I'm back from the defence ministry's coastal firing range. Gun and missile crews train there against flying-wing aerial target drones, propeller-driven and radio-controlled, and most are shot down or worn out within a season. The range is tendering for 150 a year and ranks bids on price. We should aim at 4,500 euros each, with no more than 20,000 euros of tooling.

What they need:

- It carries up to 2 kg of tracking aids (smoke, radar reflector), changed on the field. Trim must not shift when one is fitted, or as the flight goes on.
- Take-off mass is at most 12 kg, all included.
- It flies 30 minutes at full power and at least 110 km/h level, with full control travel up to 145 km/h and pulls of 6 g.
- Their catapult stays. It pushes with 500 N and lets go at 60 km/h. Its carriage has two pairs of forks, open to the front, for 12 mm round bars, and the pairs are 212 mm apart. The forks are 20 mm wide, 250 mm between centres in front and 200 mm behind. The front pair does the pushing. Between the forks the carriage is open to 250 mm below the bars.
- It lands on cut grass at up to 3 g, wings level, anywhere from level to 12 degrees nose-up. The propeller must survive wherever it happens to stop.
- In the store it stands on end without a trestle, ready rigged, on 2.4 by 0.6 m of floor under a 1.2 m shelf.
- The launch crew must see from a distance that the propeller can't start. Loss of control power in flight must stop it.
- It works in rain and summer sun. Two people with hand tools must reach everything that is charged, filled or replaced.

Processes and suppliers are ours to choose.

The designer's answer:

**Power, and where the weight sits**

Full power for half an hour settles the energy source. At 110 km/h, with 1.09 m² of wing and a pessimistic drag coefficient of 0.06, drag is 37 N. That is 1.1 kW in the air and about 1.9 kW at the shaft. I want a margin, so I take a bought 38 cc two-stroke of 2.8 kW at 8,500 rpm. Running that power from cells for 30 minutes takes 1.4 kWh, about 7 kg at 0.2 kWh/kg, which is more than half the permitted mass. Petrol at 0.55 kg/kWh takes 0.77 kg. A 1.05 litre tank holds it.

The engine goes in the nose. A pusher would keep the propeller's wash off the wing, but a tailless wing must balance well forward, here at a fifth of the mean chord, 580 mm ahead of the fin points. Moving the 1.65 kg engine from 888 to the tail would pull the balance of a 10.6 kg aircraft back by about 130 mm.

The tank's centre lies at 567 and the tracking aid hangs at 580, so neither fuel nor a payload centred there moves the balance by more than about 1 mm. The wing is 2,000 mm between the fins, with chords of 830 mm at the centre line and 258 mm at the tip. At 60 km/h it needs a lift coefficient of 0.56, which a reflexed section can give.

**Catapult and grass**

Two 12 x 1.5 mm aluminium tubes cross under the belly at 474 and 686, midway about the balance point. They fit the forks, and they also carry the tracking aid. Each front fork pushes with 250 N, 37 mm outside its support. That makes 9.3 N m on a section modulus of 116 mm³, or 80 MPa, well within the 240 MPa or so at which 6061-T6 yields. The rear bar holds the nose down. Even with the balance point 72 mm above the bars that takes 170 N (500 x 72 / 212), plus half the weight, 52 N. Each rear fork then presses with 111 N, only 12 mm outside the skid, which makes about 11 MPa. The front forks hold their bar down with 59 N each, which adds little to the 80 MPa. The rear bar is 220 mm long, so it leaves through the 230 mm between the front forks.

The propeller has a radius of 254 mm. A bare belly landing would break it unless the blades stopped level, and nobody can promise that. A parachute adds mass, cost and packing for each flight. I use two fixed skids, deeper than the disc. Each is a trussed keel of 6 mm birch plywood, with four tenons that pass through the skin and are glued to a rib. The sole runs from 236 mm below the thrust line at the heel to 276 at the toe. At the propeller the ground then lies 293 mm below the shaft, so 38 mm remain at rest with a blade straight down. The skids stand 176 mm apart over their outer faces, which just passes the 180 mm between the rear forks.

**A wing without a laminating shop**

Glass skins laid up on a foam core would be lighter for their stiffness, but the hours per wing don't fit a 4,500 euro aircraft. I form the skins from 0.8 mm ASA sheet and hold them on many cheap webs: 3 mm rigid foam board at 35 mm pitch, 16 a side, cut by steel-rule die or laser. I estimate that a skin glued between two webs buckles at about 7 MPa. It should see 1.5 MPa at 6 g, and 3 more when the sun makes it 20 K warmer than the frame. A loaded wing has to confirm that.

The main spar is one 3 mm plywood web from tip to tip, between 6 x 1 mm carbon strips. A straight spar must lie within the tip chord, 186 to 444, and behind the tank, so it stands at 385. Two ribs, 156 mm apart inside, form a central bay for radios, fuel and ignition. A sealed bulkhead keeps the fuel from the ignition.

The engine bolts to a 9 mm plywood firewall through four standoffs. Aluminium plates grip the wood, and the crush sleeves are faced 0.3 mm short so that the plates clamp before they land. The cowl, hatch frames, deck and tip blocks are printed in nylon. They combine curved seats, bosses and lips, and 150 a year doesn't repay moulds for them. The hinge leaf is the exception: 16 per aircraft make 2,400 a year, so one small mould pays.

**Steering, and standing up**

Two elevons do all the steering, together for pitch and against each other for roll. Each is 897 x 101 mm. At 145 km/h the air's pressure is 994 Pa, and with a hinge-moment coefficient of 0.19 full travel needs 1.7 N m. A standard servo stalls at 2 N m. A 24 mm arm on a 36 mm horn makes that 3 N m and still gives 250 degrees a second. Continuously the servo holds only about 1 N m at the elevon, so full travel at top speed is for moments, not minutes. Four pairs of nylon leaves on one 2 mm stainless wire carry each elevon. Foam poured inside supports its 0.5 mm skins.

The tip fins give direction without a rudder. I cut each one swallow-tailed, so that its two blades end in points at the same station. Four turned aluminium caps on those points are the feet for storage. Each blade is a plywood rim filled with foam board between 0.5 mm plywood facings.

**Stopping the engine**

The ignition has its own battery. A pin switch in the upper skin and a remote cut-off lie in series in its supply. While the pin is in, the switch is open, and a red streamer shows it. The cut-off opens when control power fails. Closing the throttle is a second way to stop. The throttle's pushrod is glass fibre, so it carries no ignition noise aft. The radios sit more than 350 mm behind the ignition box. The long leads through the wing run in 13 mm conduits, and the two of them that enter the ignition bay are screened. The fuel line crosses that bay inside a tube.

**Assembly and service**

The walls, deck and tray are glued between the two bay ribs first. Then come spar, ribs and webs, the lower skin with its frames, the skids and bars, and the upper skin last. Elevons go on next, then the fins, which shut in the hinge wires. Cowl base, engine, cowl nose and propeller follow. Afterwards the equipment inside the wing is reached through four hatches and two servo covers, all on M3 screws.

**Check against the brief**

- Take-off mass: met on estimate. I aim at 7 kg dry, but adding up the pieces gives nearer 7.8. With 0.8 kg of fuel and 2 kg of payload that is 10.6 kg of the 12 allowed. Weigh the first one.
- Trim: met for balance if the tracking aid is centred between the bars. It moves about 1 mm as all the fuel burns. The drag of a tracking aid, hung below the thrust line, is to be tested. It pulls the nose down, so we need the aids' drag from the range, to work out the elevon that offsets it.
- Speed: to be tested. The propeller's pitch of 254 mm at 8,500 rpm corresponds to 130 km/h.
- Endurance: narrowly missed on estimate, and to be tested. A full tank holds 30 minutes at full power, with nothing in reserve, and about 40 in mixed flying. The pickup can't drain the last of the fuel, so the tank must grow before release.
- Control at 145 km/h: to be tested. The estimate is 1.7 N m against 3 at stall, enough for short deflections. The elevons carry no balance weights, so flutter is to be tested.
- 6 g: to be tested, as above.
- Catapult: the bars fit, and the toes reach 216 mm below them where 250 is free. The skids pass the rear forks with only 2 mm a side, so the range must tell us how true its forks are. Release at 60 km/h is to be tested.
- Landing: met for clearance on flat ground with wings level. Ruts and bumps are to be tested, because the propeller clears by only 22 mm at a level touchdown, and the lower fins by about 19 mm at 12 degrees nose-up. If either touches, the skids must go deeper, for which the carriage leaves 34 mm. The 3 g load, 160 N a skid, is to be tested.
- Storage: 2.11 m wide, 0.47 m deep (0.53 with a blade upright) and 1.05 m high, against 2.4, 0.6 and 1.2 m: met. The feet are 0.34 m apart in depth, with the balance point between them.
- Engine safety: to be tested on every aircraft. The pin switch and the cut-off each break the ignition's supply. Whether the crew can see the 144 mm streamer from far enough isn't shown. The range has to name the distance, and the streamer be sized for it.
- Rain and sun: to be tested. Skids and fins are painted, and both pin switches are sealed. The firewall, the bay ribs beside it, the spars at the hinge gap and the end ribs are still bare plywood in the model, and need varnish.
- Access: met for tank, batteries, electronics, servos, engine, propeller and fins. Missed for the skids and bars, which are glued in, so a broken one goes back to the workshop. Before release both need screwed joints that a crew can undo on the field, and that still bear the catapult's 500 N, the 3 g landing and the 50 N sideways on a drifting toe. The model doesn't have these joints yet: it still shows both glued in.
- Price and tooling: not costed. Formed skins, flat-cut frames and printed fittings serve them. Before we bid, parts and hours must be added up against 4,500 euros, and moulds and dies against 20,000.

Weak spots remain. A wing more than about 7 degrees low at a level touchdown, or 3 on the ground run, puts a lower fin point down, and that point is rated for only 80 N. A toe that lands drifting takes 50 N sideways on a lever of about 250 mm, or 12.5 N m at the belly. That is the joint I would break first on purpose.

design.py (build123d, millimetres) builds the pieces and their assembly, and ends with product, the parts list, where each made piece names the folder of its shop programs. Its other words: bodies: what moves as one, the first standing still; joins: how the copies of a body hold; joints: a tree, each at 0 in the pose drawn; loops: pins that close a linkage; cables: drawn only; order: each copy with the way it comes from, and how far; show: about six seconds of the product at work; bends: pressed aside as the other moves; yearly: how many are made in a year; spec: the ratings, loads, sizes and flows of such a product; drives: what moves each axis; tools: tool points with their payload; balances: it walks, flies, swims or balances. Part 1 of 4:

FILE: design.py
"""Flying-wing aerial target with a petrol engine in the nose, standing on the points of its fins.

Pieces are laid out as the aircraft flies: x to the right tip, y forward from the fin points, z up
from the chord plane. STAND then sets the whole on its tail.
"""

import functools
import math

from build123d import *


LEFT, RIGHT, TOP, BELLY = -1, 1, 1, -1

# ---------------------------------------------------------------- wing outline
HALF_SPAN = 1000
ROOT_LE, ROOT_TE = 875, 45  # leading and trailing edge on the centre line
TIP_LE, TIP_TE = 444, 186
BALANCE_Y = 580  # at a fifth of the mean chord
# Poles of the reflexed 12% section in per cent of the chord
UPPER_POLES = ((0, 0), (0, 4.6), (11, 10), (33, 8.4), (48, 5.2), (60, 4))
LOWER_POLES = ((0, 0), (0, 3.2), (10, 4.8), (30, 4.4), (50, 5), (60, 4))
POLE_SHIFTS = ((1.1, 0), (1.1, 0.5), (0.3, 1), (0, 1), (0, 1), (0, 1))  # aft and inward, for each millimetre of wall
WEDGE = 0.1  # slope of the flat rear faces
SKIN = 0.8
FACING = 0.5  # flat sheet on the elevons and fins
BOND = 0.15  # glue line
INSIDE = SKIN + BOND
SKIN_END, SKIN_FRONT = 996, 839
SEAM, TAIL_LAND = BOND / 2, 7  # half the glue line between the skins; at the tail they end level, on a bead of glue
TAPE_W, TAPE_T, TAPE_TAIL_Y = 38, 0.11, 75  # glass tape in the glue line under the upper skin's halves carries 25 N/mm across their seam
NOTCH_HALF = 78  # the nose is cut back to the firewall under the cowl
TRIM_R = 3.5  # routed inside corners

# ---------------------------------------------------------------- frame and webs
PLY, BAY_PLY, THICK_PLY = 3, 4, 9
PLAY = 0.2  # of tabs and slots
LAP_Z = 3  # where the half-laps of ribs and spar meet
RIB_X, RIB_TAB, RIB_HOLE_D = (270, 520, 770), 8, 22
BAY_X = NOTCH_HALF + BAY_PLY / 2
BAY_OUT = NOTCH_HALF + BAY_PLY
BAY_RIB_HOLES = ((171, 0, 10), (228, 2, 14), (365, 5, 24), (402, 0, 20), (437, 0, 20), (469, 0, 20))  # y, z and diameter
RIM, POST, WINDOW_LENGTH, WINDOW_R = 7, 12, 115, 4  # lightening windows
SPAR_Y, SPAR_TENON = 385, (6, 12)
SPAR_CAP_W, SPAR_CAP_T = 6, 1  # carbon strips from tip to tip share the bending with the skins
SPAR_HOLE, SPAR_HOLE_X = 0.55, [x for x in range(120, 980, 50) if x not in RIB_X]  # their size as a share of the depth, and their places
# Webs of rigid PET foam board, 150 kg/m3, bear both skins: glued between two of them a skin buckles at 7 MPa, and it sees 1.5 at 6 g and 3 more when 20 K warmer
WEB_T, WEB_PITCH, WEB_COUNTS, WEB_END_GAP = 3, 35, (5, 11), 6  # behind and ahead of the main spar
WEB_HOLE, WEB_HOLE_PITCH, LEAST_HOLE_D = 0.5, 50, 12
WEB_GAP, CENTRE_GAP = 0.05, 0.1  # a square-cut edge all but touches the sloping skin, or the seam tape, and the wedge behind it holds the glue
NOSE_STRIP_W, NOSE_STRIP_L = 6.5, 979  # from the leading edge to its back
FIREWALL_Y, FIREWALL_TAB = 790, (-8, 22)  # front face; lower and upper edge of its tabs
BULKHEAD_Y, FORMER_TAB = 686, (-12, 18)  # it seals the tank bay from the ignition bay
ROOF_Z, FORMER_FOOT_Z = 42, -28  # of the tank bay, and the lower edge of its front former
TRAY_Z, TRAY_AFT, TRAY_TAB = -13, 196, (260, 320)
TIP_BLOCK_X, TIP_POCKET_RIM = 984, 2.5
# Between the bay ribs the skins lie on webs and arches too, all glued in while the frame is open; every cell breathes through a hatch
TAIL_WEB_Y, TAIL_WEB_TAB, BREATHER_D = (102, 148, 194), (-2, 2), 4
FLOOR_WEB_Y, FLOOR_WEB_TAB, TRAY_HOLE = (247, 293, 339), (55, 16), (60, 26)  # under the tray; x and width, x and diameter
BAY_WEB_COUNT, BAY_WEB_HOLE, SPAR_VENT = 2, (28, 34), (0, LAP_Z, 20)  # between main spar and tank bay
ARCH_COUNT, ARCH_LEG, ARCH_TAB = 4, (10, 12), (19, 29)  # over the tank; width and lower end of a leg
WAY_D, WAY_BEND_R, CONDUIT_D, SERVO_CONDUIT_L, PACK_CONDUIT_GAP = 13, 40, 14, 284, 5  # the leads are pushed through thin tubes
BAY_WAY, SERVO_WAY_START, SERVO_WAY_END_Z = (68.5, -2), (17, -15.5), 4  # x and z; y and z in the tub; in the bay rib
PACK_WAY_START, PACK_WAY_END = (25, -16), (335, 2)  # x and z in the tub; y and z in the bay rib

# ---------------------------------------------------------------- skids and cross bars
# A catapult's carriage holds the four ends of the bars in forks, behind the propeller; between the skids the bars carry the tracking aid
# The heels touch before the lower fins, and the toes reach below the propeller's disc: the aircraft lands and rests on the soles alone, wherever the blades stop
SKID_T, SKID_Y = 6, (272, 785)
SKID_HEEL, SKID_TOE = (282, -235, 14), (820, -280, 35)  # y, z and radius
SKID_TENONS, SKID_TENON = (299, 512, 698, 760), (45, 5)  # places; length, and z of their tops
SKID_WINDOW_R, SKID_WINDOWS = 5, (((310, -39), (304, -209), (459, -48)), ((321, -216), (544, -235), (475, -77)), ((498, -50), (562, -226), (656, -49)),
                                  ((576, -238), (772, -254), (676, -77)), ((706, -45), (792, -246), (748, -43)))
BAR_D, BAR_WALL, BAR_Z, BAR_PITCH = 12, 1.5, -60, 212
FRONT_BAR_L, REAR_BAR_L, FORK_W = 270, 220, 20  # the rear bar leaves between the front forks

# ---------------------------------------------------------------- elevons: u along the trailing edge, v forward from it
FIXED_TAIL_HALF = 107
ELEVON_X = (109, 997.5)
ELEVON_RANGE = 20
HINGE_V, HINGE_DROP, HINGE_GAP = 101, 2.6, 2.4  # hinged close under the upper skin, whose edges stay apart at full up elevon
LEAF_REACH, LEAF_L, LEAF_T, LEAF_H, LEAF_PLAY, LEAF_TENON = 5, 16, 2, 12.6, 0.4, (10, 5, 7.5)
LEAF_PIN, LEAF_PIN_HOLE = (2, 20), 2.1  # a cross pin locks each tenon behind its spar
DRAFT = 0.6
KNUCKLE_D, WIRE_D, WIRE_BORE, WIRE_L, WIRE_U = 4.4, 2, 2.03, 927, 97.5  # the wire is shut in between bay rib and fin
WIRE_POINT, KNUCKLE_MOUTH = 0.7, 2.8  # the pointed wire finds a countersunk knuckle that is 1 out of line
HINGE_U = [165 + 265 * k for k in range(4)]
ELEVON_RIB_TAIL, ELEVON_RIB_TAB, ELEVON_RIB_HOLE = 15, 6, (52, 0, 5.2)  # v, z and diameter of the foam's way
END_PLUG_D = 5  # it shuts that way in an end rib
EDGE_STRIP_V = (6, ELEVON_RIB_TAIL - PLAY)  # a wedge closes the trailing edge, and its glue fills the last of the gap
HORN_T, HORN_ARM, HORN_V, HORN_TIP_R = 2, 36, (62, 90), 4.5  # on the belly side

# ---------------------------------------------------------------- standard servo, arm and links
SERVO_L, SERVO_W, SERVO_UP, SERVO_DOWN, SERVO_AXIS = 40.4, 20, 10, 26.7, 10.1
SERVO_EARS, SERVO_EAR_T, SERVO_HOLES = 54.5, 2.5, (49.5, 10)
SERVO_BUSH_D, SERVO_BUSH_T, SERVO_BUSH_BORE = 7, 1, 3.1  # the rubber grommets and brass eyelets in its ears
SERVO_MID = SERVO_AXIS - SERVO_L / 2
SPLINE_D, SPLINE_TEETH, SPLINE_TOP, COLLAR_TOP = 5.9, 25, 15.4, 11.6
ARM_Z, ARM_BOSS, ARM_SHORT, ARM_LONG = (14, 17), 1, 14, 24
BALL_D, BALL_W, EYE_D, EYE_W, SHANK_L, SHANK_D, SHANK_HEX = 7.94, 6, 12, 4.5, 21, 6.5, (7, 3)  # rod end M3
LINK_HEIGHT = ARM_Z[1] + ARM_BOSS + BALL_W / 2  # the balls' centres above the servo's ears
PUSHROD_L, THROTTLE_ROD_L, THROTTLE_ROD_D, THROTTLE_ROD_END = 60, 85, 4, 13
SERVO_U, SERVO_V, SERVO_SHIFT, SERVO_LIFT = 431, 180, 3.5, 0.3
SERVO_LUG = (9, 8.5)

# ---------------------------------------------------------------- hatches
HATCH_Y, HATCH_L, HATCH_W, HATCH_END_W = 274, 147, 136, 89
IGNITION_HATCH_AT, IGNITION_HATCH_TILT, IGNITION_HATCH_SIZE = (733, -35), 3, (148, 80)  # y and z
TANK_HATCH_Z, TANK_HATCH_SIZE, TANK_HATCH_T = -38.8, (148, 192), 2
PACK_HATCH_AT, PACK_HATCH_SIZE, PACK_TUB_DEPTH = (195, 670), (96, 100), 30  # in the right wing, away from ignition and petrol
SERVO_COVER_SIZE, SERVO_COVER_T, SERVO_TUB_DEPTH = (71, 81), 2.5, 24
VENT_SIZE, VENT_PITCH, DRAIN_D, DRAIN_PITCH = (4, 36), 44, 5, (110, 177)  # in the ignition hatch and the tank hatch
LID_T, LID_R, LID_PROUD, LID_LAP, LID_SCREW_SPAN = 1.5, 5, 0.3, 1.5, 150
COLLAR_W, COLLAR_PLAY, FLANGE_W, FLANGE_R, FLANGE_T, FRAME_DEPTH, FRAME_BOSS, TUB_WALL = 3, 0.4, 4.4, 6, 2, 12, (8.5, 8), 1.2
BAY_COLLAR_W, FLANGE_LEAD = 2, 1  # the frames between the bay ribs keep 1.1 from ribs and walls, and have a rounded lead-in
INSERT_D, INSERT_L, INSERT_HOLE_L = 4, 4, 6
CLEAR_M3, CLEAR_M4, CLEAR_M5, PILOT_D = 3.4, 4.5, 5.5, 2.3

# ---------------------------------------------------------------- fins: y, and h from the ridge along the blade
FIN_T, FIN_EDGE_R, FIN_RIDGE_Z = 4, 1.5, 3  # the core of the sandwich
FIN_RIM, FIN_ROOT_RIM, FIN_POINT_LAND = 9, 18, 40  # the core is a plywood rim round a foam board, under plywood facings
FIN_H, FIN_LEAN = {TOP: 200, BELLY: 160}, {TOP: 14, BELLY: 8}  # both blades lean outward
FIN_NOSE, FIN_SHOULDER, FIN_NOTCH = 452, 275, 170
FIN_NOSE_R, FIN_SHOULDER_R, FIN_NOTCH_R = 12, 60, 14
FIN_SCREWS, FIN_SCREW_H = {TOP: (337, 369, 401), BELLY: (305, 337, 369, 401)}, {TOP: 6.5, BELLY: 8}  # M4
FIN_WASHER, FIN_INSERT, FIN_INSERT_HOLE_L = (9, 4.3, 0.8), (5, 4, 8), 9  # outside, bore, length
CAP_D, CAP_L = 9, 9
SPIGOT_D, SPIGOT_L, SPIGOT_LEAD, SPIGOT_SLOT = 3.9, 16, 0.5, (4, 19)  # it is potted in a slot of the core, between the facings

# ---------------------------------------------------------------- engine: y from the cylinder's axis, z along it
CYLINDER_Y, CYLINDER_LEAN = 888, 12
BORE, THROW, ROD_L, PISTON_H, PISTON_PIN_H = 40, 15, 70, 34, 14  # 38 cc
CASE_D, CASE_Y, CASE_NOSE_D, CASE_NOSE_Y, LUG_T = 49, (-32, 28), 34, 60, 6
BEARINGS, SEAL_D = ((17, 40, 12, 13), (12, 28, 8, 46)), 24  # 6203 and 6001: bore, outside, width, place
MOUNT_PITCH, STANDOFF_D, STANDOFF_THREAD = (50, 30), 12, 15  # four M5, as wide as the cowl allows; hexagon standoffs
MOUNT_SQUEEZE = 0.3  # the sleeves are faced this much short of their firewall, so the plates grip the wood before they land on them
MOUNT_PLATE_W, MOUNT_PLATE_T, MOUNT_SLEEVE = 18, 3, (8, 5.3, THICK_PLY - MOUNT_SQUEEZE)
WEDGE_WASHER = (9, 5.4, 1.8)  # a wedge-lock pair
STANDOFF_L, STANDOFF_HOLE = CYLINDER_Y + CASE_Y[0] - FIREWALL_Y - MOUNT_PLATE_T, (4.2, 19)
STANDOFF_CHAMFER, STANDOFF_BEVEL = 0.3, 1.5  # at the flats, and past the corners
BLOCK_W, BLOCK_L, BLOCK_Z, BLOCK_HOLE_IN = 66, 88, (46, 112), 7
COOLING_GROOVES, COOLING_PITCH, COOLING_GROOVE = 10, 6.4, (3.2, 9)
HEAD_PROFILE = ((32, 112), (32, 124), (29, 126), (29, 131), (26, 137), (19, 141), (19, 144), (14, 146), (13, 150), (8, 150))
HEAD_PLATE_R = 13  # the corners of its square foot
FIN_TIE_AT, FIN_TIE_SIZE = (-4, 100), (15, 5)  # a bar across the cooling fins of each side: y and z
NIPPLE_AT, NIPPLE_ROWS = (-14, 119), ((3, 0), (3, 3), (1.8, 3), (1.8, 5), (2.4, 5), (1.6, 8))  # on the head's aft side: x and z; radius and height
LEAD_DROP, BOOT_TAIL, LEAD_D = (-24, -44, 142), 28, 7  # the collar from which the plug lead hangs
SILENCER_AT, SILENCER_SIZE = (-49, -2, 76), (32, 62, 34)
TAILPIPE_D, TAILPIPE_L, TAILPIPE_LEAN = 12, 100, 14  # it ends level with the belly, clear of cowl and wing
SHIELD_T, SHIELD_Z, SHIELD_LEAF, SHIELD_L = 0.5, (47, 58.5), (21, 62), 85  # between silencer and cowl
THROTTLE_Y, THROTTLE_Z, THROTTLE_RANGE, CARB_SIZE, CARB_BORE = 831, -19.5, 75, (28, 30, 24), 14
THROTTLE_SERVO_AT = (24, 722)
LINK_HOLE, FUEL_HOLE, SENSOR_HOLE = (12, THROTTLE_Z, 7), (0, 15, 8.1), (-4, -9, 9)  # in the firewall: x, z, diameter; each is sealed
FUEL_TUBE, LINER = (8, 6), (8.9, 3.2, THICK_PLY)  # the fuel line crosses the ignition bay in a tube
ROD_BOOT, ROD_BOOT_WALLS, ROD_BOOT_FOLD = (12, 40), 13, 2  # the rod's stroke of 17 folds it to 23 long, and it is solid at 14

# ---------------------------------------------------------------- propeller and spinner
HUB_FACE_Y, SHAFT_D, SHAFT_END_Y, SHAFT_THREAD = 956, 10, 1000, 18  # M10 x 1
BACKPLATE_D, BACKPLATE_T, REGISTER_D, REGISTER_T, REGISTER_CHAMFER = 77, 3, 71.6, 2, 0.5
PROP_PITCH, PROP_HUB_D, PROP_HUB_T, PROP_WASHER_T = 254, 36, 20, 3
PEG_D, PEG_L, PEG_PITCH, PEG_HOLE = 4, 13, 24, 4.1  # two pegs in the engine's hub drive backplate and propeller
PROP_NUT_H, JAM_NUT_H = 8.4, 5
PROP_Y = HUB_FACE_Y + BACKPLATE_T + REGISTER_T + PROP_HUB_T / 2
BLADE_ROWS = ((14, 17, 16.5), (28, 17, 16.5), (42, 18, 16), (60, 31, 12), (82, 44, 9), (120, 42, 6), (165, 35, 4.2), (210, 24, 2.8), (240, 13, 1.8), (254, 4, 1))  # radius, chord, thickness
SPINNER_ROWS = ((38.5, 0), (35.5, 17), (30.5, 38), (25, 57), (16.5, 76), (0, 87))  # radius, height
SPINNER_WALL, BLADE_OPENING, SPINNER_SEAT = 2, 23, 61
SPINNER_BORE, SPINNER_BORE_L, SPINNER_POST_GAP = REGISTER_D + 0.05, 3, 1.5  # the rim centres and seats it
BLADE_COLLAR = (21, 36, 41)  # diameter, and from which radius to which

# ---------------------------------------------------------------- cowl
# y, half width, bottom, top, and how full the section is below and above
COWL_ROWS = ((954.5, 39, -39, 39, 2, 2), (935, 43, -43, 44, 2.4, 2.9), (900, 46, -47, 47, 3, 3.4), (872, 46, -47, 48, 3.2, 3.2), (859, 51, -47, 49, 2.8, 2.8), (850, 67, -45, 50, 2, 2),
             (840, 90, -42, 51, 1.65, 1.65), (828, 118, -40, 52, 1.6, 1.55), (808, 164, -38, 53, 1.7, 1.55), (783, 222, -37, 55, 1.9, 1.6))
COWL_WALL, COWL_FOOT, COWL_PLAY, FOOT_PLAY = 2, 3, 0.4, 0.8
COWL_REAR_HALF, COWL_REAR_R, COWL_TIP = 79, 16, (99, 836)
COWL_SLOT_Y, COWL_SLOT_GAP = (840, 940), 4
COWL_SPLIT, COWL_LIP, COWL_LIP_SCREWS = 861, 12, (-3, 0, 3)  # the nose slides over a lip of the base; screws in 32nds of a turn from the belly
LIP_BOSS = (7, 6.5)  # diameter and height
# Two more screws, high inside the flanks, draw the nose against the base; a straight driver reaches them through its mouth
FLANK_SCREW_AT, FLANK_SCREW_LEAN, FLANK_LUG, FLANK_BOSS_L = (38.5, 873.5, 13), 6, (8, 6.2, 3), 12  # the lug's width, reach and thickness
COWL_WINDOW, COWL_WINDOW_Z, COWL_WINDOW_LEAN = ((-52, FIREWALL_Y + COWL_FOOT), (8, FIREWALL_Y + COWL_FOOT), (8, 831), (-36, 852), (-52, 838)), 52, 22
COWL_SCREWS = ((-12, 32), (12, 32), (-3, -21), (33, -21.5))  # x and z on the firewall
STRIP_Y, STRIP_SIZE, STRIP_T, STRIP_TAPER, STRIP_R = 784, (116, 11), 3, 4, 2

# ---------------------------------------------------------------- fuel and equipment
TANK_Y, TANK_Z, TANK_SIZE, TANK_R, TANK_WALL = 567, 4, (120, 136, 68), 12, 1.2
TANK_END, TANK_END_R, NECK_D, NECK_L = (88, 6, 40), 10, 28, 10
TANK_PIPES = ((0, 7), (-6, -4), (6, -4))  # feed, fill and vent: x and z from the neck's axis
CUSHION_T, CUSHION_SQUEEZE, TANK_PAD, TANK_PAD_PITCH = 15, 0.5, (22, 100, 10), 72  # the tank touches only foam; the pads on its hatch press it home
PIPE_D, PIPE_BORE, PIPE_REACH, PIPE_BEND_R, PICKUP_GAP = 4, 3, 30, 8, 12
FUEL_DOT_AT, FUEL_DOT_D, FUEL_DOT_L = (45, 666), 8, 6
DECK_Z, DECK_T, DECK_TAB = 30, 2, (40, 4)  # the ceiling of the ignition bay: all that it carries faces the hatch
DECK_RIB_Y, DECK_RIB_SIZE = (712, 750), (144, 2.5)  # they bear the upper skin
LEAD_WAY_D, SWITCH_WAY_AT, SWITCH_WAY_SIZE = 21, (26, 731), (48, 33)  # the pin switch comes out through the deck
SWITCH_SEAT_W, SWITCH_SEAT_T = 30, 1.8  # a bridge from rib to rib backs the skin where the pin switch is nutted to it
DECK_LUG_W, KEY_WAY_D, LEAD_SLOT = 22, 11, 4.2  # a firewall screw and its key pass one of the servo's lugs, and the servo's lead the other
SADDLE_L, SADDLE_H, SADDLE_SLOT = 8, 4, 2  # a strapped unit lies on two saddles, and the strap runs through them
STRAP_W, STRAP_T = 16, 1
IGNITION_X, IGNITION_SIZE, IGNITION_STRAP_SHIFT = -46, (44, 56, 22), 11
IGNITION_PACK_X, IGNITION_PACK_SIZE = 53, (34, 54, 21)
CUT_OFF_SIZE = (22, 36, 9)  # it sticks on the ignition box, beside the strap
CONSOLE_AT, CONSOLE_SIZE, CONSOLE_WALL = (-12, 720), (14, 42, 30), 2.5  # it brings the ignition's plug and fuse within a finger's reach
PLUG_Y, PLUG_SIZE, FUSE_Y, FUSE_SIZE = 710, (5.2, 10.2, 20), 728, (7, 14, 20)
PACK_X, PACK_SIZE = -16, (44, 74, 23)  # this and the next line are measured in the pack's tub
PACK_PLUG_AT, PACK_FUSE_AT, PACK_SWITCH_AT, PAYLOAD_SOCKET_AT, PAYLOAD_SOCKET_SIZE = (33, 4), (17, 4), (26, 28), (35, -12), (5.4, 12, 10)
BOARD_Y, BOARD_SIZE, BOARD_T, BOARD_R, BOARD_HOLES, BOARD_POST, POST_FLATS = 296, (76, 44), 1.6, 3, (68, 36), 8, 5.5
BOARD_SOCKETS = {"battery": (21, 15), "left elevon": (-28, 1), "throttle": (-18, 1), "payload": (-8, 1), "right elevon": (2, 1), "autopilot": (-8, -16)}
AUTOPILOT_Y, AUTOPILOT_SIZE, PAD_T = 237, (39, 54, 16), 3
RECEIVER_AT, RECEIVER_SIZE = (34, 249), (22, 36, 9)
TELEMETRY_AT, TELEMETRY_SIZE = (-34, 249), (24, 46, 10)
SATELLITE_AT, SATELLITE_SIZE = (0, 330), (21, 21, 8)
PROBE_AT, PROBE_MAST_D, PROBE_DROP, PROBE_L = (-18, 27), 6, 35, 90  # on the left servo's cover, outside the propeller's wash

# ---------------------------------------------------------------- fittings on the upper skin
GROMMET_AT, GROMMET_D, GROMMET_LIP = (-56, 737), 19.5, 2
GROMMET_HOLE, GROMMET_BARB, GROMMET_SLIT = 16, 17.6, 0.2  # the lead's boot passes the hole; the grommet is slit and goes on after it
PIN_AT, PIN_D, PIN_EYE_H = (34, 724), 3, 18.5
PIN_BUSH_D, PIN_BUSH_L, PIN_BUSH_PITCH, SWITCH_NUT = 6, 4.5, 0.75, (8, 2)  # panel nut M6 x 0.75: across flats, thickness
PIN_SWITCH_SIZE, SWITCH_SHOULDER, SWITCH_PLUG = (24, 12, 14), (10, 1), (6, 8, 8)
CLIP_L, CLIP_W, CLIP_WIRE, CLIP_R, CLIP_GAP = 24, 7, 1.2, 2.4, 0.2
STREAMER_L, STREAMER_W, STREAMER_TAIL_W, STREAMER_EYE, STREAMER_T, STREAMER_TURN = 134, 20, 12, 11, 1, -15

# ---------------------------------------------------------------- worked out from the sizes above
TE_SWEEP = math.atan2(TIP_TE - ROOT_TE, HALF_SPAN)
LE_SWEEP = math.atan2(ROOT_LE - TIP_LE, HALF_SPAN)
SLOPE = WEDGE / math.cos(TE_SWEEP)  # of the flat rear faces, square to the hinge
HINGE_Z = SLOPE * HINGE_V - HINGE_DROP
ELEVON_FACE_V, REAR_SPAR_V = HINGE_V - LEAF_REACH, HINGE_V + LEAF_REACH
LINK_U = SERVO_U + SERVO_SHIFT + LINK_HEIGHT
HORN_U = LINK_U - BALL_W / 2 - HORN_T / 2
ELEVON_RIB_U = HORN_U - (HORN_T + PLY) / 2
WING_LEAF_U = [u - (-1) ** k * (LEAF_L + LEAF_PLAY) / 2 for k, u in enumerate(HINGE_U)]
ELEVON_LEAF_U = [u + (-1) ** k * (LEAF_L + LEAF_PLAY) / 2 for k, u in enumerate(HINGE_U)]
LEAF_PIN_Y = LEAF_REACH + PLY + LEAF_PIN_HOLE / 2
FORMER_Y = [TANK_Y + way * ((TANK_SIZE[1] + PLY) / 2 + CUSHION_T - CUSHION_SQUEEZE) for way in (1, -1)]
IGNITION_BAY_Y = (BULKHEAD_Y + PLY / 2, FIREWALL_Y - THICK_PLY)
SKID_X = BAY_OUT + SKID_T / 2
WEB_Y = [SPAR_Y + k * WEB_PITCH for k in range(-WEB_COUNTS[0], WEB_COUNTS[1] + 1) if k]
BAY_WEB_Y, ROOF_ARCH_Y = ([aft + (front - aft) * (k + 1) / (count + 1) for k in range(count)] for aft, front, count in ((SPAR_Y, FORMER_Y[1], BAY_WEB_COUNT), (*FORMER_Y[::-1], ARCH_COUNT)))
CONDUIT_L = BULKHEAD_Y - SPAR_Y
BAR_Y = [BALANCE_Y + way * BAR_PITCH / 2 for way in (1, -1)]
UP, DOWN = (Align.CENTER, Align.CENTER, Align.MIN), (Align.CENTER, Align.CENTER, Align.MAX)


# ================================================================ the wing's form
def leading(x):
    return ROOT_LE - x * math.tan(LE_SWEEP)


def trailing(x):
    return ROOT_TE + x * math.tan(TE_SWEEP)


def nose_strip_y(x):
    return leading(x) - NOSE_STRIP_W / math.cos(LE_SWEEP)


def hinge_u(x, v):
    """How far along the trailing edge the span station x lies, v ahead of that edge."""
    return (x + v * math.sin(TE_SWEEP)) / math.cos(TE_SWEEP)


def hinge_y(x, v):
    return trailing(x) + v / math.cos(TE_SWEEP)


def poles(x, face, inset):
    """Poles (y, z) of the section's curve on the top or the belly, inset below the outer surface."""
    scale_ = (leading(x) - trailing(x)) / 100
    return [(leading(x) - back * scale_ - inset * aft, face * (high * scale_ + SKIN * (high > 0) - inset * inward))
            for (back, high), (aft, inward) in zip(UPPER_POLES if face == TOP else LOWER_POLES, POLE_SHIFTS)]


def tail(x, face, inset):
    return trailing(x) + max(inset - SKIN, 0) / WEDGE, face * max(SKIN - inset, 0)


def height(x, y, face, inset=INSIDE):
    """z of the top or belly surface over a point of the plan."""
    points = poles(abs(x), face, inset)
    if y <= points[-1][0]:
        return face * (SKIN - inset + WEDGE * (y - trailing(abs(x))))
    low, high, order = 0, 1, len(points) - 1
    for _ in range(40):
        t = (low + high) / 2
        on_y, on_z = (sum(math.comb(order, k) * t**k * (1 - t) ** (order - k) * p[i] for k, p in enumerate(points)) for i in (0, 1))
        low, high = (t, high) if on_y > y else (low, t)
    return on_z


def room(*plan_points, gap=BOND):
    """Floor and ceiling that a plate has between the skins, over all these points."""
    return max(height(*p, BELLY, SKIN + gap) for p in plan_points), min(height(*p, TOP, SKIN + gap) for p in plan_points)


def flank(x, face, inset, at=None):
    """The section's edges on one face, from the leading to the trailing edge."""
    points = [Vector(x if at is None else at, *p) for p in (*poles(x, face, inset), tail(x, face, inset))]
    return [Edge.make_bezier(*points[:-1]), Edge.make_line(*points[-2:])]


@functools.cache
def wing(inset, stations=(-SKIN_END, 0, SKIN_END)):
    """The wing as one solid, inset below its outer surface."""
    sections = []
    for x in stations:
        top, belly = (flank(abs(x), face, inset, x) for face in (TOP, BELLY))
        sections.append(Wire(top + belly + ([Edge.make_line(top[1] @ 1, belly[1] @ 1)] if inset < SKIN else [])))
    return Solid.make_loft(sections, ruled=True)


def on_skin(x, y, face):
    """The plane that touches the outer surface there, its z pointing out."""
    z = functools.partial(height, face=face, inset=0)
    along_x, along_y = Vector(2, 0, z(x + 1, y) - z(x - 1, y)), Vector(0, 2, z(x, y + 1) - z(x, y - 1))
    return Plane((x, y, z(x, y)), x_dir=along_x * face, z_dir=along_x.cross(along_y) * face).location


# ================================================================ frames of reference
STAND = Rot(90, 0, 0)
TRAILING = Location((0, ROOT_TE, 0), (0, 0, math.degrees(TE_SWEEP)))  # u, v and z of the right elevon
ENGINE = Location((0, CYLINDER_Y, 0), (0, -CYLINDER_LEAN, 0))
FORWARD = Rot(-90, 0, 0)  # turns a piece's z to the nose
FLIP = Rot(180, 0, 0)
HATCH = Location((0, HATCH_Y, height(0, HATCH_Y, TOP, -LID_PROUD)), (math.degrees(math.atan(WEDGE)), 0, 0))
IGNITION_HATCH = Location((0, *IGNITION_HATCH_AT), (180 + IGNITION_HATCH_TILT, 0, 0))
TANK_HATCH = Location((0, (FORMER_Y[1] + BULKHEAD_Y) / 2, TANK_HATCH_Z), (180, 0, 0))
PACK_HATCH = on_skin(*PACK_HATCH_AT, BELLY) * Pos(0, 0, LID_PROUD)
SERVO_SEAT = TRAILING * Location((SERVO_U, SERVO_V, -SLOPE * SERVO_V - SKIN - LID_PROUD), (180 - math.degrees(math.atan(SLOPE)), 0, 0))
NOSE_STRIP = Plane((BAY_OUT, nose_strip_y(BAY_OUT), 0), x_dir=(math.cos(LE_SWEEP), -math.sin(LE_SWEEP), 0), z_dir=(math.sin(LE_SWEEP), math.cos(LE_SWEEP), 0)).location
MOUNTS = [(ENGINE * Pos(a * MOUNT_PITCH[0] / 2, 0, b * MOUNT_PITCH[1] / 2)).position for a in (-1, 1) for b in (-1, 1)]


def lengthwise(x):
    return Plane.YZ.offset(x).location


def crosswise(y):
    return Plane.XZ.offset(-y).location


def mount_plates(y):
    """Each lies under the two standoffs on one side of the engine."""
    return [Location((0, y, 0), (0, -CYLINDER_LEAN, 0)) * Pos(side * MOUNT_PITCH[0] / 2, 0, 0) * FORWARD for side in (LEFT, RIGHT)]


def blade_frame(face):
    """On the core's inner face of the right fin's upper or lower blade: x forward, y along the blade, z outboard (inboard, on the lower one)."""
    lean = math.radians(FIN_LEAN[face])
    return Plane((HALF_SPAN + FACING / math.cos(lean), 0, FIN_RIDGE_Z), x_dir=(0, 1, 0), z_dir=(face * math.cos(lean), 0, -math.sin(lean))).location


def hand(place, side, across):
    """A place on the right wing, or its image on the left for a piece that is symmetric across that axis of its own."""
    if side == RIGHT:
        return place
    plane, image = Plane(place), lambda v: Vector(-v.X, v.Y, v.Z)
    return Plane(image(plane.origin), x_dir=image(plane.x_dir) * (-1 if across == "x" else 1), z_dir=image(plane.z_dir) * (-1 if across == "z" else 1)).location


def both(places, across="z"):
    return [hand(place, side, across) for side in (LEFT, RIGHT) for place in places]


# ================================================================ outlines
def rounded(corners, radius):
    with BuildSketch() as outline:
        with BuildLine():
            FilletPolyline(*corners, radius=radius, close=True)
        make_face()
    return outline.sketch


def shrunk(corners, by):
    """The corners of an anticlockwise outline whose sides have moved in."""
    points, moved = [Vector(*c) for c in corners], []
    for before, here, after in zip(points[-1:] + points, points, points[1:] + points[:1]):
        first, second = (Vector(0, 0, 1).cross(side).normalized() for side in (here - before, after - here))
        corner = here + (first + second) * (by / (1 + first.dot(second)))
        moved.append((corner.X, corner.Y))
    return moved


def circles(holes):
    """From (x, y, diameter)."""
    with BuildSketch() as outline:
        for x, y, d in holes:
            with Locations((x, y)):
                Circle(d / 2)
    return outline.sketch


def oblong(width, length):
    return [(a * width / 2, b * length / 2) for a, b in ((-1, -1), (1, -1), (1, 1), (-1, 1))]


HEXAGON = [(way * x / 2, way * y / 2) for way in (1, -1) for x, y in ((HATCH_END_W, -HATCH_L), (HATCH_W, 0), (HATCH_END_W, HATCH_L))]


def lid_screws(corners):
    """At each corner, and in the middle of a long side."""
    points = shrunk(corners, LID_LAP + FRAME_BOSS[0] / 2 + 0.5)
    return points + [((a[0] + b[0]) / 2, (a[1] + b[1]) / 2) for a, b in zip(points, points[1:] + points[:1]) if math.dist(a, b) > LID_SCREW_SPAN]


def mirrored(corners):
    return [(-x, y) for x, y in corners[::-1]]


def opening(corners, seat):
    """Plan corners of the hole in the skin for a hatch frame's collar."""
    return [tuple((seat * Pos(x, y, -LID_PROUD - SKIN / 2)).position)[:2] for x, y in shrunk(corners, LID_LAP - COLLAR_PLAY)]


def windows(start, end, depth, rim=RIM):
    """Lightening windows of a web between two stations; depth gives its lower and upper edge at a station."""
    count = max(round((end - start) / WINDOW_LENGTH), 1)
    pitch, found = (end - start + POST) / count, []
    for a, b in ((start + k * pitch, start + (k + 1) * pitch - POST) for k in range(count)):
        (low_a, high_a), (low_b, high_b) = depth(a), depth(b)
        if min(high_a - low_a, high_b - low_b) - 2 * rim > 2 * WINDOW_R + 1 and b - a > 4 * WINDOW_R:
            found.append(rounded([(a, low_a + rim), (b, low_b + rim), (b, high_b - rim), (a, high_a - rim)], WINDOW_R))
    return found


def web_outline(stations, depth):
    """A plate that reaches from skin to skin; each list of stations gives one smooth stretch."""
    with BuildSketch() as outline:
        with BuildLine():
            for stretch in stations:
                for edge in (0, 1):
                    Spline(*[(s, depth(s)[edge]) for s in stretch])
            for s in (stations[0][0], stations[-1][-1]):
                Line((s, depth(s)[0]), (s, depth(s)[1]))
        make_face()
    return outline.sketch


def rib_outline(x, aft):
    with BuildSketch() as outline:
        with BuildLine():
            for face in (TOP, BELLY):
                curve = Bezier(*poles(x, face, INSIDE))
                Line(curve @ 1, (aft, height(x, aft, face)))
            Line((aft, height(x, aft, TOP)), (aft, height(x, aft, BELLY)))
        make_face()
    return outline.sketch


def spread(start, end, count):
    return [start + (end - start) * k / count for k in range(count + 1)]


def slot_width(thickness, through, sweep):
    """Of a square-cut slot for a plate that crosses at a slant."""
    return thickness / math.cos(sweep) + through * math.tan(sweep) + PLAY


# ================================================================ skins
def skin_cutouts(face):
    """What is routed out of a skin: (corners, corner radius) of the openings and (x, y, diameter) of the holes."""
    edge_v, far, corner_r = HINGE_V + HINGE_GAP / 2 if face == TOP else REAR_SPAR_V, HALF_SPAN + 20, LID_R - LID_LAP + COLLAR_PLAY
    cuts = [([(-NOTCH_HALF, FIREWALL_Y), (NOTCH_HALF, FIREWALL_Y), (NOTCH_HALF, ROOT_LE + 20), (-NOTCH_HALF, ROOT_LE + 20)], TRIM_R)]
    pairs = [([(FIXED_TAIL_HALF, 0), (far, 0), (far, hinge_y(far, edge_v)), (FIXED_TAIL_HALF, hinge_y(FIXED_TAIL_HALF, edge_v))], TRIM_R)]
    if face == TOP:
        cuts.append((opening(HEXAGON, HATCH), corner_r))
    else:
        cuts += [(opening(oblong(*size), seat)[::-1], corner_r) for size, seat in ((IGNITION_HATCH_SIZE, IGNITION_HATCH), (TANK_HATCH_SIZE, TANK_HATCH), (PACK_HATCH_SIZE, PACK_HATCH))]
        pairs.append((opening(oblong(*SERVO_COVER_SIZE), SERVO_SEAT)[::-1], corner_r))
        pairs += [([(SKID_X + x, tenon + y) for x, y in oblong(2 * TRIM_R + 1, SKID_TENON[0] + TRIM_R + 1)], TRIM_R) for tenon in SKID_TENONS]
    holes = [(*GROMMET_AT, GROMMET_HOLE + 0.3), (*PIN_AT, PIN_BUSH_D + 0.4)] * (face == TOP)
    return cuts + pairs + [(mirrored(corners), radius) for corners, radius in pairs], holes


def skin(face, *stations):
    sections = []
    for x in stations:
        outer, inner = (Edge.make_bezier((x, nose[0], face * SEAM), *[(x, *p) for p in rest]) for nose, *rest in (poles(abs(x), face, inset) for inset in (0, SKIN)))
        land = [(x, trailing(abs(x)) + ahead, face * (TAIL_LAND * WEDGE + wall)) for ahead, wall in ((TAIL_LAND, SKIN), (0, SKIN), (0, 0), (TAIL_LAND, 0))]
        sections.append(Wire([outer, inner, Edge.make_line(outer @ 0, inner @ 0), *Wire.make_polygon([outer @ 1, *land, inner @ 1], close=False).edges()]))
    openings, holes = skin_cutouts(face)
    with BuildPart() as part:
        add(Solid.make_loft(sections, ruled=True))
        with BuildSketch():
            add([rounded(*cut) for cut in openings] + [circles([hole]) for hole in holes])
            with Locations((0, SKIN_FRONT)):
                Rectangle(HALF_SPAN, ROOT_LE - SKIN_FRONT, align=(Align.CENTER, Align.MIN))
        extrude(amount=100, both=True, mode=Mode.SUBTRACT)
    return part.part


def make_upper_skin_left():
    return skin(TOP, -SKIN_END, -SEAM)


def make_upper_skin_right():
    return skin(TOP, SEAM, SKIN_END)


def make_lower_skin():
    """One sheet from tip to tip, with a ridge on the centre line."""
    return skin(BELLY, -SKIN_END, 0, SKIN_END)


TAPE_Y = {"Aft": (TAPE_TAIL_Y, HATCH_Y - HATCH_L / 2), "Fore": (HATCH_Y + HATCH_L / 2, FIREWALL_Y)}


def seam_tape(aft, front):
    with BuildPart() as part:
        with Locations((0, aft)):
            Box(TAPE_W, front - aft, 100, align=(Align.CENTER, Align.MIN, Align.MIN))
        add(wing(SKIN + (BOND - TAPE_T) / 2), mode=Mode.INTERSECT)
        add(wing(SKIN + (BOND + TAPE_T) / 2), mode=Mode.SUBTRACT)
    return part.part


# ================================================================ spars and ribs, all cut from sheet and drawn about their middle plane
def spar_room(x, inset=0):
    """Floor and ceiling at the main spar, less an inset."""
    low, high = room((x, SPAR_Y - SPAR_CAP_W / 2), (x, SPAR_Y + SPAR_CAP_W / 2))
    return low + inset, high - inset


SPAR_STATIONS = spread(-TIP_BLOCK_X, TIP_BLOCK_X, 25)


def web_room(x):
    return spar_room(x, SPAR_CAP_T + BOND / 2)


def spar_holes():
    return circles((side * x, (low + high) / 2, round(SPAR_HOLE * (high - low))) for x in SPAR_HOLE_X for low, high in [web_room(x)] for side in (LEFT, RIGHT))


def make_main_spar():
    """The web between the carbon caps."""
    with BuildPart() as part:
        with BuildSketch():
            add(web_outline([SPAR_STATIONS], web_room))
            for side in (LEFT, RIGHT):
                with Locations((side * TIP_BLOCK_X, LAP_Z)):
                    Rectangle(2 * SPAR_TENON[0], SPAR_TENON[1])
                for x, thickness in ((BAY_X, BAY_PLY), *((x, PLY) for x in RIB_X)):
                    with Locations((side * x, LAP_Z)):
                        Rectangle(thickness + PLAY, 60, align=(Align.CENTER, Align.MIN), mode=Mode.SUBTRACT)
            add([spar_holes(), circles([(*BAY_WAY, WAY_D), SPAR_VENT])], mode=Mode.SUBTRACT)
        extrude(amount=PLY / 2, both=True)
    return part.part


def spar_cap(face):
    """A straight strip, sprung to the web's edge."""
    with BuildPart() as part:
        extrude(web_outline([SPAR_STATIONS], lambda x: sorted(spar_room(x, inset)[face == TOP] for inset in (0, SPAR_CAP_T))), amount=SPAR_CAP_W / 2, both=True)
    return part.part


def spar_slot(x):
    """In a rib: the half-lap for the web, and a notch for each cap."""
    low, high = spar_room(x, SPAR_CAP_T + 2 * PLAY)
    with BuildSketch() as slot:
        for z, width, align in ((LAP_Z, PLY, Align.MAX), (low, SPAR_CAP_W, Align.MAX), (high, SPAR_CAP_W, Align.MIN)):
            with Locations((SPAR_Y, z)):
                Rectangle(width + PLAY, 60, align=(Align.CENTER, align))
    return slot.sketch


def make_rear_spar():
    start, end = hinge_u(BAY_OUT, REAR_SPAR_V + PLY), hinge_u(TIP_BLOCK_X, REAR_SPAR_V)
    with BuildPart() as part:
        with BuildSketch():
            with Locations(((start + end) / 2, 0)):
                Rectangle(end - start, 2 * (SLOPE * REAR_SPAR_V - BOND))
            with Locations([(hinge_u(x, REAR_SPAR_V + PLY / 2), 0) for x in RIB_X]):
                Rectangle(slot_width(PLY, PLY, TE_SWEEP), RIB_TAB + PLAY, mode=Mode.SUBTRACT)
            with Locations([(u, 0) for u in WING_LEAF_U]):
                Rectangle(LEAF_TENON[0] + PLAY, LEAF_TENON[1] + PLAY, mode=Mode.SUBTRACT)
        extrude(amount=PLY / 2, both=True)
    return part.part


def nose_strip(side):
    """Fills the leading edge, so that both skins are lapped on it; its flat back lies on z = 0."""
    with BuildPart() as part:
        add(NOSE_STRIP.inverse() * wing(INSIDE, (0, SKIN_END)))
        with Locations((PLAY, 0, 0)):
            Box(NOSE_STRIP_L, 60, 2 * NOSE_STRIP_W, align=(Align.MIN, Align.CENTER, Align.MIN), mode=Mode.INTERSECT)
        if side == LEFT:
            mirror(about=Plane.XZ, mode=Mode.REPLACE)
    return part.part


def make_nose_strip_left():
    return nose_strip(LEFT)

def make_nose_strip_right():
    return nose_strip(RIGHT)


def servo_way():
    """From the right servo's tub, between two webs, to the radio bay."""
    start = (SERVO_SEAT * Pos(COLLAR_W - SERVO_COVER_SIZE[0] / 2, *SERVO_WAY_START)).position
    return [start, Vector(BAY_X, start.Y, SERVO_WAY_END_Z)]


def pack_way():
    """From the pack's tub aft through webs and spar, and round a bend to the radio bay."""
    start = (PACK_HATCH * Pos(PACK_WAY_START[0], COLLAR_W - PACK_HATCH_SIZE[1] / 2, PACK_WAY_START[1])).position
    return [start, Vector(start.X, *PACK_WAY_END), Vector(BAY_X, *PACK_WAY_END)]


@functools.cache
def pack_duct(d):
    start, bend, end = pack_way()
    first = start + (bend - start).normalized() * PACK_CONDUIT_GAP
    with BuildPart() as part:
        with BuildLine() as path:
            FilletPolyline(first, bend, (NOTCH_HALF, end.Y, end.Z), radius=WAY_BEND_R)
        with BuildSketch(Plane(first, z_dir=bend - first)):
            Circle(d / 2)
        sweep(path=path.wire())
    return part.part


def make_pack_conduit():
    with BuildPart() as part:
        add(pack_duct(CONDUIT_D))
        add(pack_duct(WAY_D), mode=Mode.SUBTRACT)
    return part.part


def web_end(y):
    """A web runs out just short of the nose strip, the rear spar or the tip block."""
    return min((nose_strip_y(0) - y - WEB_END_GAP) / math.tan(LE_SWEEP), (y - 2 * WEB_END_GAP - hinge_y(0, REAR_SPAR_V + PLY)) / math.tan(TE_SWEEP), TIP_BLOCK_X - PLY)


def make_rib(number):
    """Comes down over the main spar; the webs go up into its slots."""
    x = RIB_X[number - 1]
    outer = x + PLY / 2
    aft, front = hinge_y(outer, REAR_SPAR_V + PLY), nose_strip_y(outer) - BOND
    crossing = [y for y in WEB_Y if web_end(y) > outer]
    start, end = servo_way()
    way = start + (end - start) * ((x - start.X) / (end.X - start.X))
    holes = [(way.Y, way.Z, CONDUIT_D + 2 * PLAY)] * (x < start.X)
    for y in (web + WEB_PITCH / 2 for web in sorted([*crossing, SPAR_Y])[:-1]):
        low, high = room((outer, y))
        d = min(round(WEB_HOLE * (high - low)), RIB_HOLE_D)
        if d >= LEAST_HOLE_D and (x > start.X or abs(y - way.Y) > WEB_PITCH / 2):
            holes.append((y, (low + high) / 2, d))
    with BuildPart() as part:
        with BuildSketch():
            add(rib_outline(outer, aft))
            with Locations((aft, 0)):
                Rectangle(2 * PLY, RIB_TAB)
            with Locations((front, 0)):
                Rectangle(2 * NOSE_STRIP_W, 60, align=(Align.MIN, Align.CENTER), mode=Mode.SUBTRACT)
            with Locations([(y, LAP_Z) for y in crossing]):
                Rectangle(WEB_T + PLAY, 60, align=(Align.CENTER, Align.MAX), mode=Mode.SUBTRACT)
            add([spar_slot(x), circles(holes)], mode=Mode.SUBTRACT)
        extrude(amount=PLY / 2, both=True)
    return part.part


def web_notches(y, side):
    """What a web leaves free, as (left, right, bottom, top): for ribs, skid tenons, tubs and the pack's conduit."""
    far = 100
    tubs = [(SERVO_SEAT, SERVO_COVER_SIZE, SERVO_TUB_DEPTH), *[(PACK_HATCH, PACK_HATCH_SIZE, PACK_TUB_DEPTH)] * (side == RIGHT)]
    others = [seat * Box(size[0] + 2 * FLANGE_W, size[1] + 2 * FLANGE_W, 2 * (depth + PLAY)) for seat, size, depth in tubs] + [pack_duct(CONDUIT_D + 2 * PLAY)]
    met = [part.bounding_box() for other in others if (part := other & Pos(0, y, 0) * Box(2 * HALF_SPAN, WEB_T + 2 * PLAY, 2 * far))]
    return [*((x - (PLY + PLAY) / 2, x + (PLY + PLAY) / 2, LAP_Z, far) for x in RIB_X if x < web_end(y)),
            *((0, SKID_X + SKID_T / 2 + PLAY, -far, SKID_TENON[1] + PLAY) for tenon in SKID_TENONS if abs(y - tenon) < (SKID_TENON[0] + WEB_T) / 2),
            *((box.min.X, box.max.X, box.min.Z, box.max.Z) for box in met)]


def make_web(number, side=LEFT):
    """Numbered from the tail. Left and right are the same, but for those that clear the pack's tub."""
    y = WEB_Y[number - 1]

    def depth(x):
        return room((x, y - WEB_T / 2), (x, y + WEB_T / 2), gap=WEB_GAP)

    end, notches, holes = web_end(y), web_notches(y, side), []
    for x in range(RIB_X[0] - 3 * WEB_HOLE_PITCH, round(end) - WEB_PITCH, WEB_HOLE_PITCH):
        low, high = depth(x)
        d = min(round(WEB_HOLE * (high - low)), WEB_HOLE_PITCH - POST)
        if d >= LEAST_HOLE_D and all(not left - RIM < x + way * d / 2 < right + RIM and not left < x < right for left, right, *_ in notches for way in (-1, 1)):
            holes.append((x, (low + high) / 2, d))
    with BuildPart() as part:
        with BuildSketch():
            add(web_outline([[BAY_OUT + (end - BAY_OUT) * math.sin(turn) for turn in spread(0, math.pi / 2, 12)]], depth))
            for left, right, bottom, top in notches:
                with Locations((left, bottom)):
                    Rectangle(right - left, top - bottom, align=(Align.MIN, Align.MIN), mode=Mode.SUBTRACT)
            if holes:
                add(circles(holes), mode=Mode.SUBTRACT)
        extrude(amount=WEB_T / 2, both=True)
    return part.part


def make_bay_rib():
    def across(y, thickness):
        return y - thickness / 2, y + thickness / 2

    deck_top = DECK_Z + DECK_T
    mortises = [((FIREWALL_Y - THICK_PLY, FIREWALL_Y), FIREWALL_TAB), *((across(y, PLY), FORMER_TAB) for y in (BULKHEAD_Y, *FORMER_Y)),
                (across(sum(IGNITION_BAY_Y) / 2, DECK_TAB[0]), (deck_top - DECK_TAB[1], deck_top)), (TRAY_TAB, (TRAY_Z, TRAY_Z + PLY)),
                *((across(y, WEB_T), TAIL_WEB_TAB) for y in TAIL_WEB_Y), *((across(y, PLY), ARCH_TAB) for y in BAY_WEB_Y + ROOF_ARCH_Y)]
    with BuildPart() as part:
        with BuildSketch():
            add(rib_outline(BAY_OUT, trailing(BAY_OUT) + ELEVON_RIB_TAIL + 2))
            add([spar_slot(BAY_X), circles(BAY_RIB_HOLES)], mode=Mode.SUBTRACT)
            for ys, zs in mortises:
                with Locations((sum(ys) / 2, sum(zs) / 2)):
                    Rectangle(ys[1] - ys[0] + PLAY, zs[1] - zs[0] + PLAY, mode=Mode.SUBTRACT)
            with Locations([(way[-1].Y, way[-1].Z) for way in (servo_way(), pack_way())]):
                Circle(CONDUIT_D / 2 + PLAY, mode=Mode.SUBTRACT)
        extrude(amount=BAY_PLY / 2, both=True)
    return part.part


def wall_outline(y):
    """Across the bay from skin to skin."""
    return web_outline([spread(-NOTCH_HALF, 0, 3), spread(0, NOTCH_HALF, 3)], lambda x: room((x, y - PLY / 2), (x, y + PLY / 2), gap=CENTRE_GAP))


FIREWALL_HOLES = [*((p.X, p.Z, MOUNT_SLEEVE[0] + 0.1) for p in MOUNTS), *((x, z, 2.1) for x, z in COWL_SCREWS), LINK_HOLE, FUEL_HOLE, SENSOR_HOLE]


def make_firewall():
    """Its upper and lower edges are bevelled to the skins."""
    with BuildPart() as part:
        with BuildSketch():
            Rectangle(2 * NOTCH_HALF, 2 * NOTCH_HALF)
            with Locations((0, sum(FIREWALL_TAB) / 2)):
                Rectangle(2 * BAY_OUT, FIREWALL_TAB[1] - FIREWALL_TAB[0])
        extrude(amount=THICK_PLY / 2, both=True)
        add(crosswise(FIREWALL_Y - THICK_PLY / 2).inverse() * wing(INSIDE), mode=Mode.INTERSECT)
        for x, z, d in FIREWALL_HOLES:
            with Locations((x, z)):
                Hole(d / 2)
    return part.part


def tabbed(outline, tab):
    """With a tab into each bay rib; tab gives its lower and upper edge."""
    with BuildSketch() as plate:
        add(outline)
        with Locations([(side * NOTCH_HALF, sum(tab) / 2) for side in (LEFT, RIGHT)]):
            Rectangle(2 * BAY_PLY, tab[1] - tab[0])
    return plate.sketch


def bay_wall(outline, *holes):
    """With a hole for the conduit."""
    with BuildPart() as part:
        with BuildSketch():
            add(tabbed(outline, FORMER_TAB))
            add(circles([(*BAY_WAY, CONDUIT_D + PLAY), *holes]), mode=Mode.SUBTRACT)
        extrude(amount=PLY / 2, both=True)
    return part.part


def arch(width, inner_width, inner_top, radius, top=ROOF_Z, foot=FORMER_FOOT_Z):
    """Round an opening that runs out below."""
    with BuildSketch() as outline:
        with Locations((0, top)):
            Rectangle(width, top - foot, align=(Align.CENTER, Align.MAX))
        with Locations((0, inner_top)):
            RectangleRounded(inner_width, 2 * ROOF_Z, radius, align=(Align.CENTER, Align.MAX), mode=Mode.SUBTRACT)
    return outline.sketch


def arch_to_skin(y, inner_width, inner_top, foot):
    with BuildSketch() as outline:
        add(wall_outline(y))
        add(arch(2 * BAY_OUT, inner_width, inner_top, TANK_END_R, 2 * ROOF_Z, foot), mode=Mode.INTERSECT)
    return outline.sketch


def make_bulkhead():
    return bay_wall(wall_outline(BULKHEAD_Y), (*FUEL_HOLE[:2], FUEL_TUBE[0] + PLAY))


def make_front_tank_former():
    return bay_wall(arch_to_skin(FORMER_Y[0], NECK_D + 2 * PLY, TANK_Z + NECK_D / 2 + PLY, FORMER_FOOT_Z))


def make_rear_tank_former():
    return bay_wall(wall_outline(FORMER_Y[1]))


def make_tail_web(number):
    with BuildPart() as part:
        extrude(tabbed(wall_outline(TAIL_WEB_Y[number - 1]), TAIL_WEB_TAB), amount=WEB_T / 2, both=True)
        Hole(BREATHER_D / 2)
    return part.part


def make_floor_web(number):
    """From the lower skin to the tray, which takes its two tabs."""
    with BuildPart() as part:
        with BuildSketch():
            add(wall_outline(FLOOR_WEB_Y[number - 1]))
            with Locations((0, TRAY_Z)):
                Rectangle(2 * BAY_OUT, 2 * ROOF_Z, align=(Align.CENTER, Align.MIN), mode=Mode.SUBTRACT)
                with GridLocations(2 * FLOOR_WEB_TAB[0], 0, 2, 1):
                    Rectangle(FLOOR_WEB_TAB[1], 2 * PLY)
        extrude(amount=WEB_T / 2, both=True)
    return part.part


def make_bay_web(number):
    """Notched for the conduit."""
    with BuildPart() as part:
        with BuildSketch():
            add(tabbed(wall_outline(BAY_WEB_Y[number - 1]), ARCH_TAB))
            with GridLocations(2 * BAY_WEB_HOLE[0], 0, 2, 1):
                Circle(BAY_WEB_HOLE[1] / 2, mode=Mode.SUBTRACT)
            SlotCenterPoint((NOTCH_HALF, BAY_WAY[1]), BAY_WAY, CONDUIT_D + 2 * PLAY, mode=Mode.SUBTRACT)
        extrude(amount=WEB_T / 2, both=True)
    return part.part


def make_roof_arch(number):
    with BuildPart() as part:
        extrude(tabbed(arch_to_skin(ROOF_ARCH_Y[number - 1], 2 * (NOTCH_HALF - ARCH_LEG[0]), ROOF_Z, ARCH_LEG[1]), ARCH_TAB), amount=PLY / 2, both=True)
    return part.part


def make_tank_cushion():
    """Glued to a former; the tank's end slides up into it."""
    with BuildPart() as part:
        extrude(arch(TANK_SIZE[0], TANK_END[0], TANK_Z + TANK_END[2] / 2, TANK_END_R), amount=CUSHION_T / 2, both=True)
    return part.part


def make_tank_pad():
    with BuildPart() as part:
        with BuildSketch():
            RectangleRounded(*TANK_PAD[:2], WINDOW_R)
        extrude(amount=TANK_PAD[2] / 2, both=True)
    return part.part


def servo_holes():
    return [(SERVO_MID + a * SERVO_HOLES[0] / 2, b * SERVO_HOLES[1] / 2) for a in (-1, 1) for b in (-1, 1)]


def saddles(size, shift=0):
    """They stand on z = 0, under both ends of a unit."""
    with BuildPart() as part:
        with GridLocations(0, size[1] - SADDLE_L, 1, 2):
            Box(size[0], SADDLE_L, SADDLE_H, align=UP)
        with Locations((shift, 0, 0)):
            Box(STRAP_W + 1, size[1], SADDLE_SLOT, align=UP, mode=Mode.SUBTRACT)
    return part.part


THROTTLE_SERVO = Plane((*THROTTLE_SERVO_AT, THROTTLE_Z + LINK_HEIGHT), x_dir=(0, -1, 0), z_dir=(0, 0, -1)).location
IGNITION_SEAT, IGNITION_PACK_SEAT = (Pos(x, IGNITION_HATCH_AT[0], DECK_Z) * FLIP for x in (IGNITION_X, IGNITION_PACK_X))


def make_deck():
    """Carries the ignition with its pack, plug, fuse and pin switch, and the throttle servo."""
    middle, length = sum(IGNITION_BAY_Y) / 2, IGNITION_BAY_Y[1] - IGNITION_BAY_Y[0] - PLAY
    lug_h, (console_w, console_l, console_h) = DECK_Z - THROTTLE_SERVO.position.Z - SERVO_BUSH_T, CONSOLE_SIZE
    with BuildPart() as part:
        with Locations((PIN_AT[0], sum(DECK_RIB_Y) / 2, DECK_Z)):  # the pin switch's seat
            Box(SWITCH_SEAT_W, DECK_RIB_Y[1] - DECK_RIB_Y[0], ROOF_Z, align=UP)
        add(wing(INSIDE + SWITCH_SEAT_T), mode=Mode.SUBTRACT)
        with Locations(on_skin(*PIN_AT, TOP)):
            Hole((PIN_BUSH_D + 1) / 2, PIN_BUSH_L)
        with Locations([(0, y, DECK_Z) for y in DECK_RIB_Y]):
            Box(*DECK_RIB_SIZE, ROOF_Z, align=UP)
        add(wing(INSIDE), mode=Mode.INTERSECT)
        with Locations((0, middle, DECK_Z + DECK_T)):
            Box(2 * NOTCH_HALF - PLAY, length, DECK_T, align=DOWN)
            with GridLocations(2 * NOTCH_HALF, 0, 2, 1):
                Box(2 * BAY_PLY, *DECK_TAB, align=DOWN)
        with BuildSketch(Plane.XY.offset(DECK_Z)):
            with Locations(GROMMET_AT):
                Circle(LEAD_WAY_D / 2)
            with Locations(SWITCH_WAY_AT):
                RectangleRounded(*SWITCH_WAY_SIZE, WINDOW_R)
        extrude(amount=DECK_T, mode=Mode.SUBTRACT)
        add([IGNITION_SEAT * saddles(IGNITION_SIZE, IGNITION_STRAP_SHIFT), IGNITION_PACK_SEAT * saddles(IGNITION_PACK_SIZE)])
        with Locations((*CONSOLE_AT, DECK_Z)):
            Box(*CONSOLE_SIZE, align=DOWN)
            Box(console_w, console_l - 2 * CONSOLE_WALL, console_h - CONSOLE_WALL, align=DOWN, mode=Mode.SUBTRACT)
        for y, size in ((PLUG_Y, PLUG_SIZE), (FUSE_Y, FUSE_SIZE)):
            with Locations((CONSOLE_AT[0], y, DECK_Z - console_h)):
                Box(size[0] + PLAY, size[1] + PLAY, size[2], mode=Mode.SUBTRACT)
        with Locations([THROTTLE_SERVO * Pos(SERVO_MID + way * (SERVO_L + SERVO_LUG[1] + 0.5) / 2, 0, -SERVO_BUSH_T) for way in (-1, 1)]):
            Box(SERVO_LUG[1], DECK_LUG_W, lug_h, align=DOWN)
        with Locations(THROTTLE_SERVO * Pos(SERVO_MID + SERVO_L / 2, 0, -SERVO_BUSH_T)):  # the lead slides up an open slot
            Box(3 * SERVO_LUG[1], LEAD_SLOT, lug_h, align=DOWN, mode=Mode.SUBTRACT)
        with Locations(crosswise(IGNITION_BAY_Y[1]) * Pos(MOUNTS[-1].X, MOUNTS[-1].Z)):  # the way to the upper right firewall screw
            Cylinder(KEY_WAY_D / 2, length / 2, align=UP, mode=Mode.SUBTRACT)
        with Locations([THROTTLE_SERVO * Pos(*hole, -SERVO_BUSH_T) for hole in servo_holes()]):
            Cylinder(PILOT_D / 2, SERVO_LUG[0] + 1, align=DOWN, mode=Mode.SUBTRACT)
    return part.part
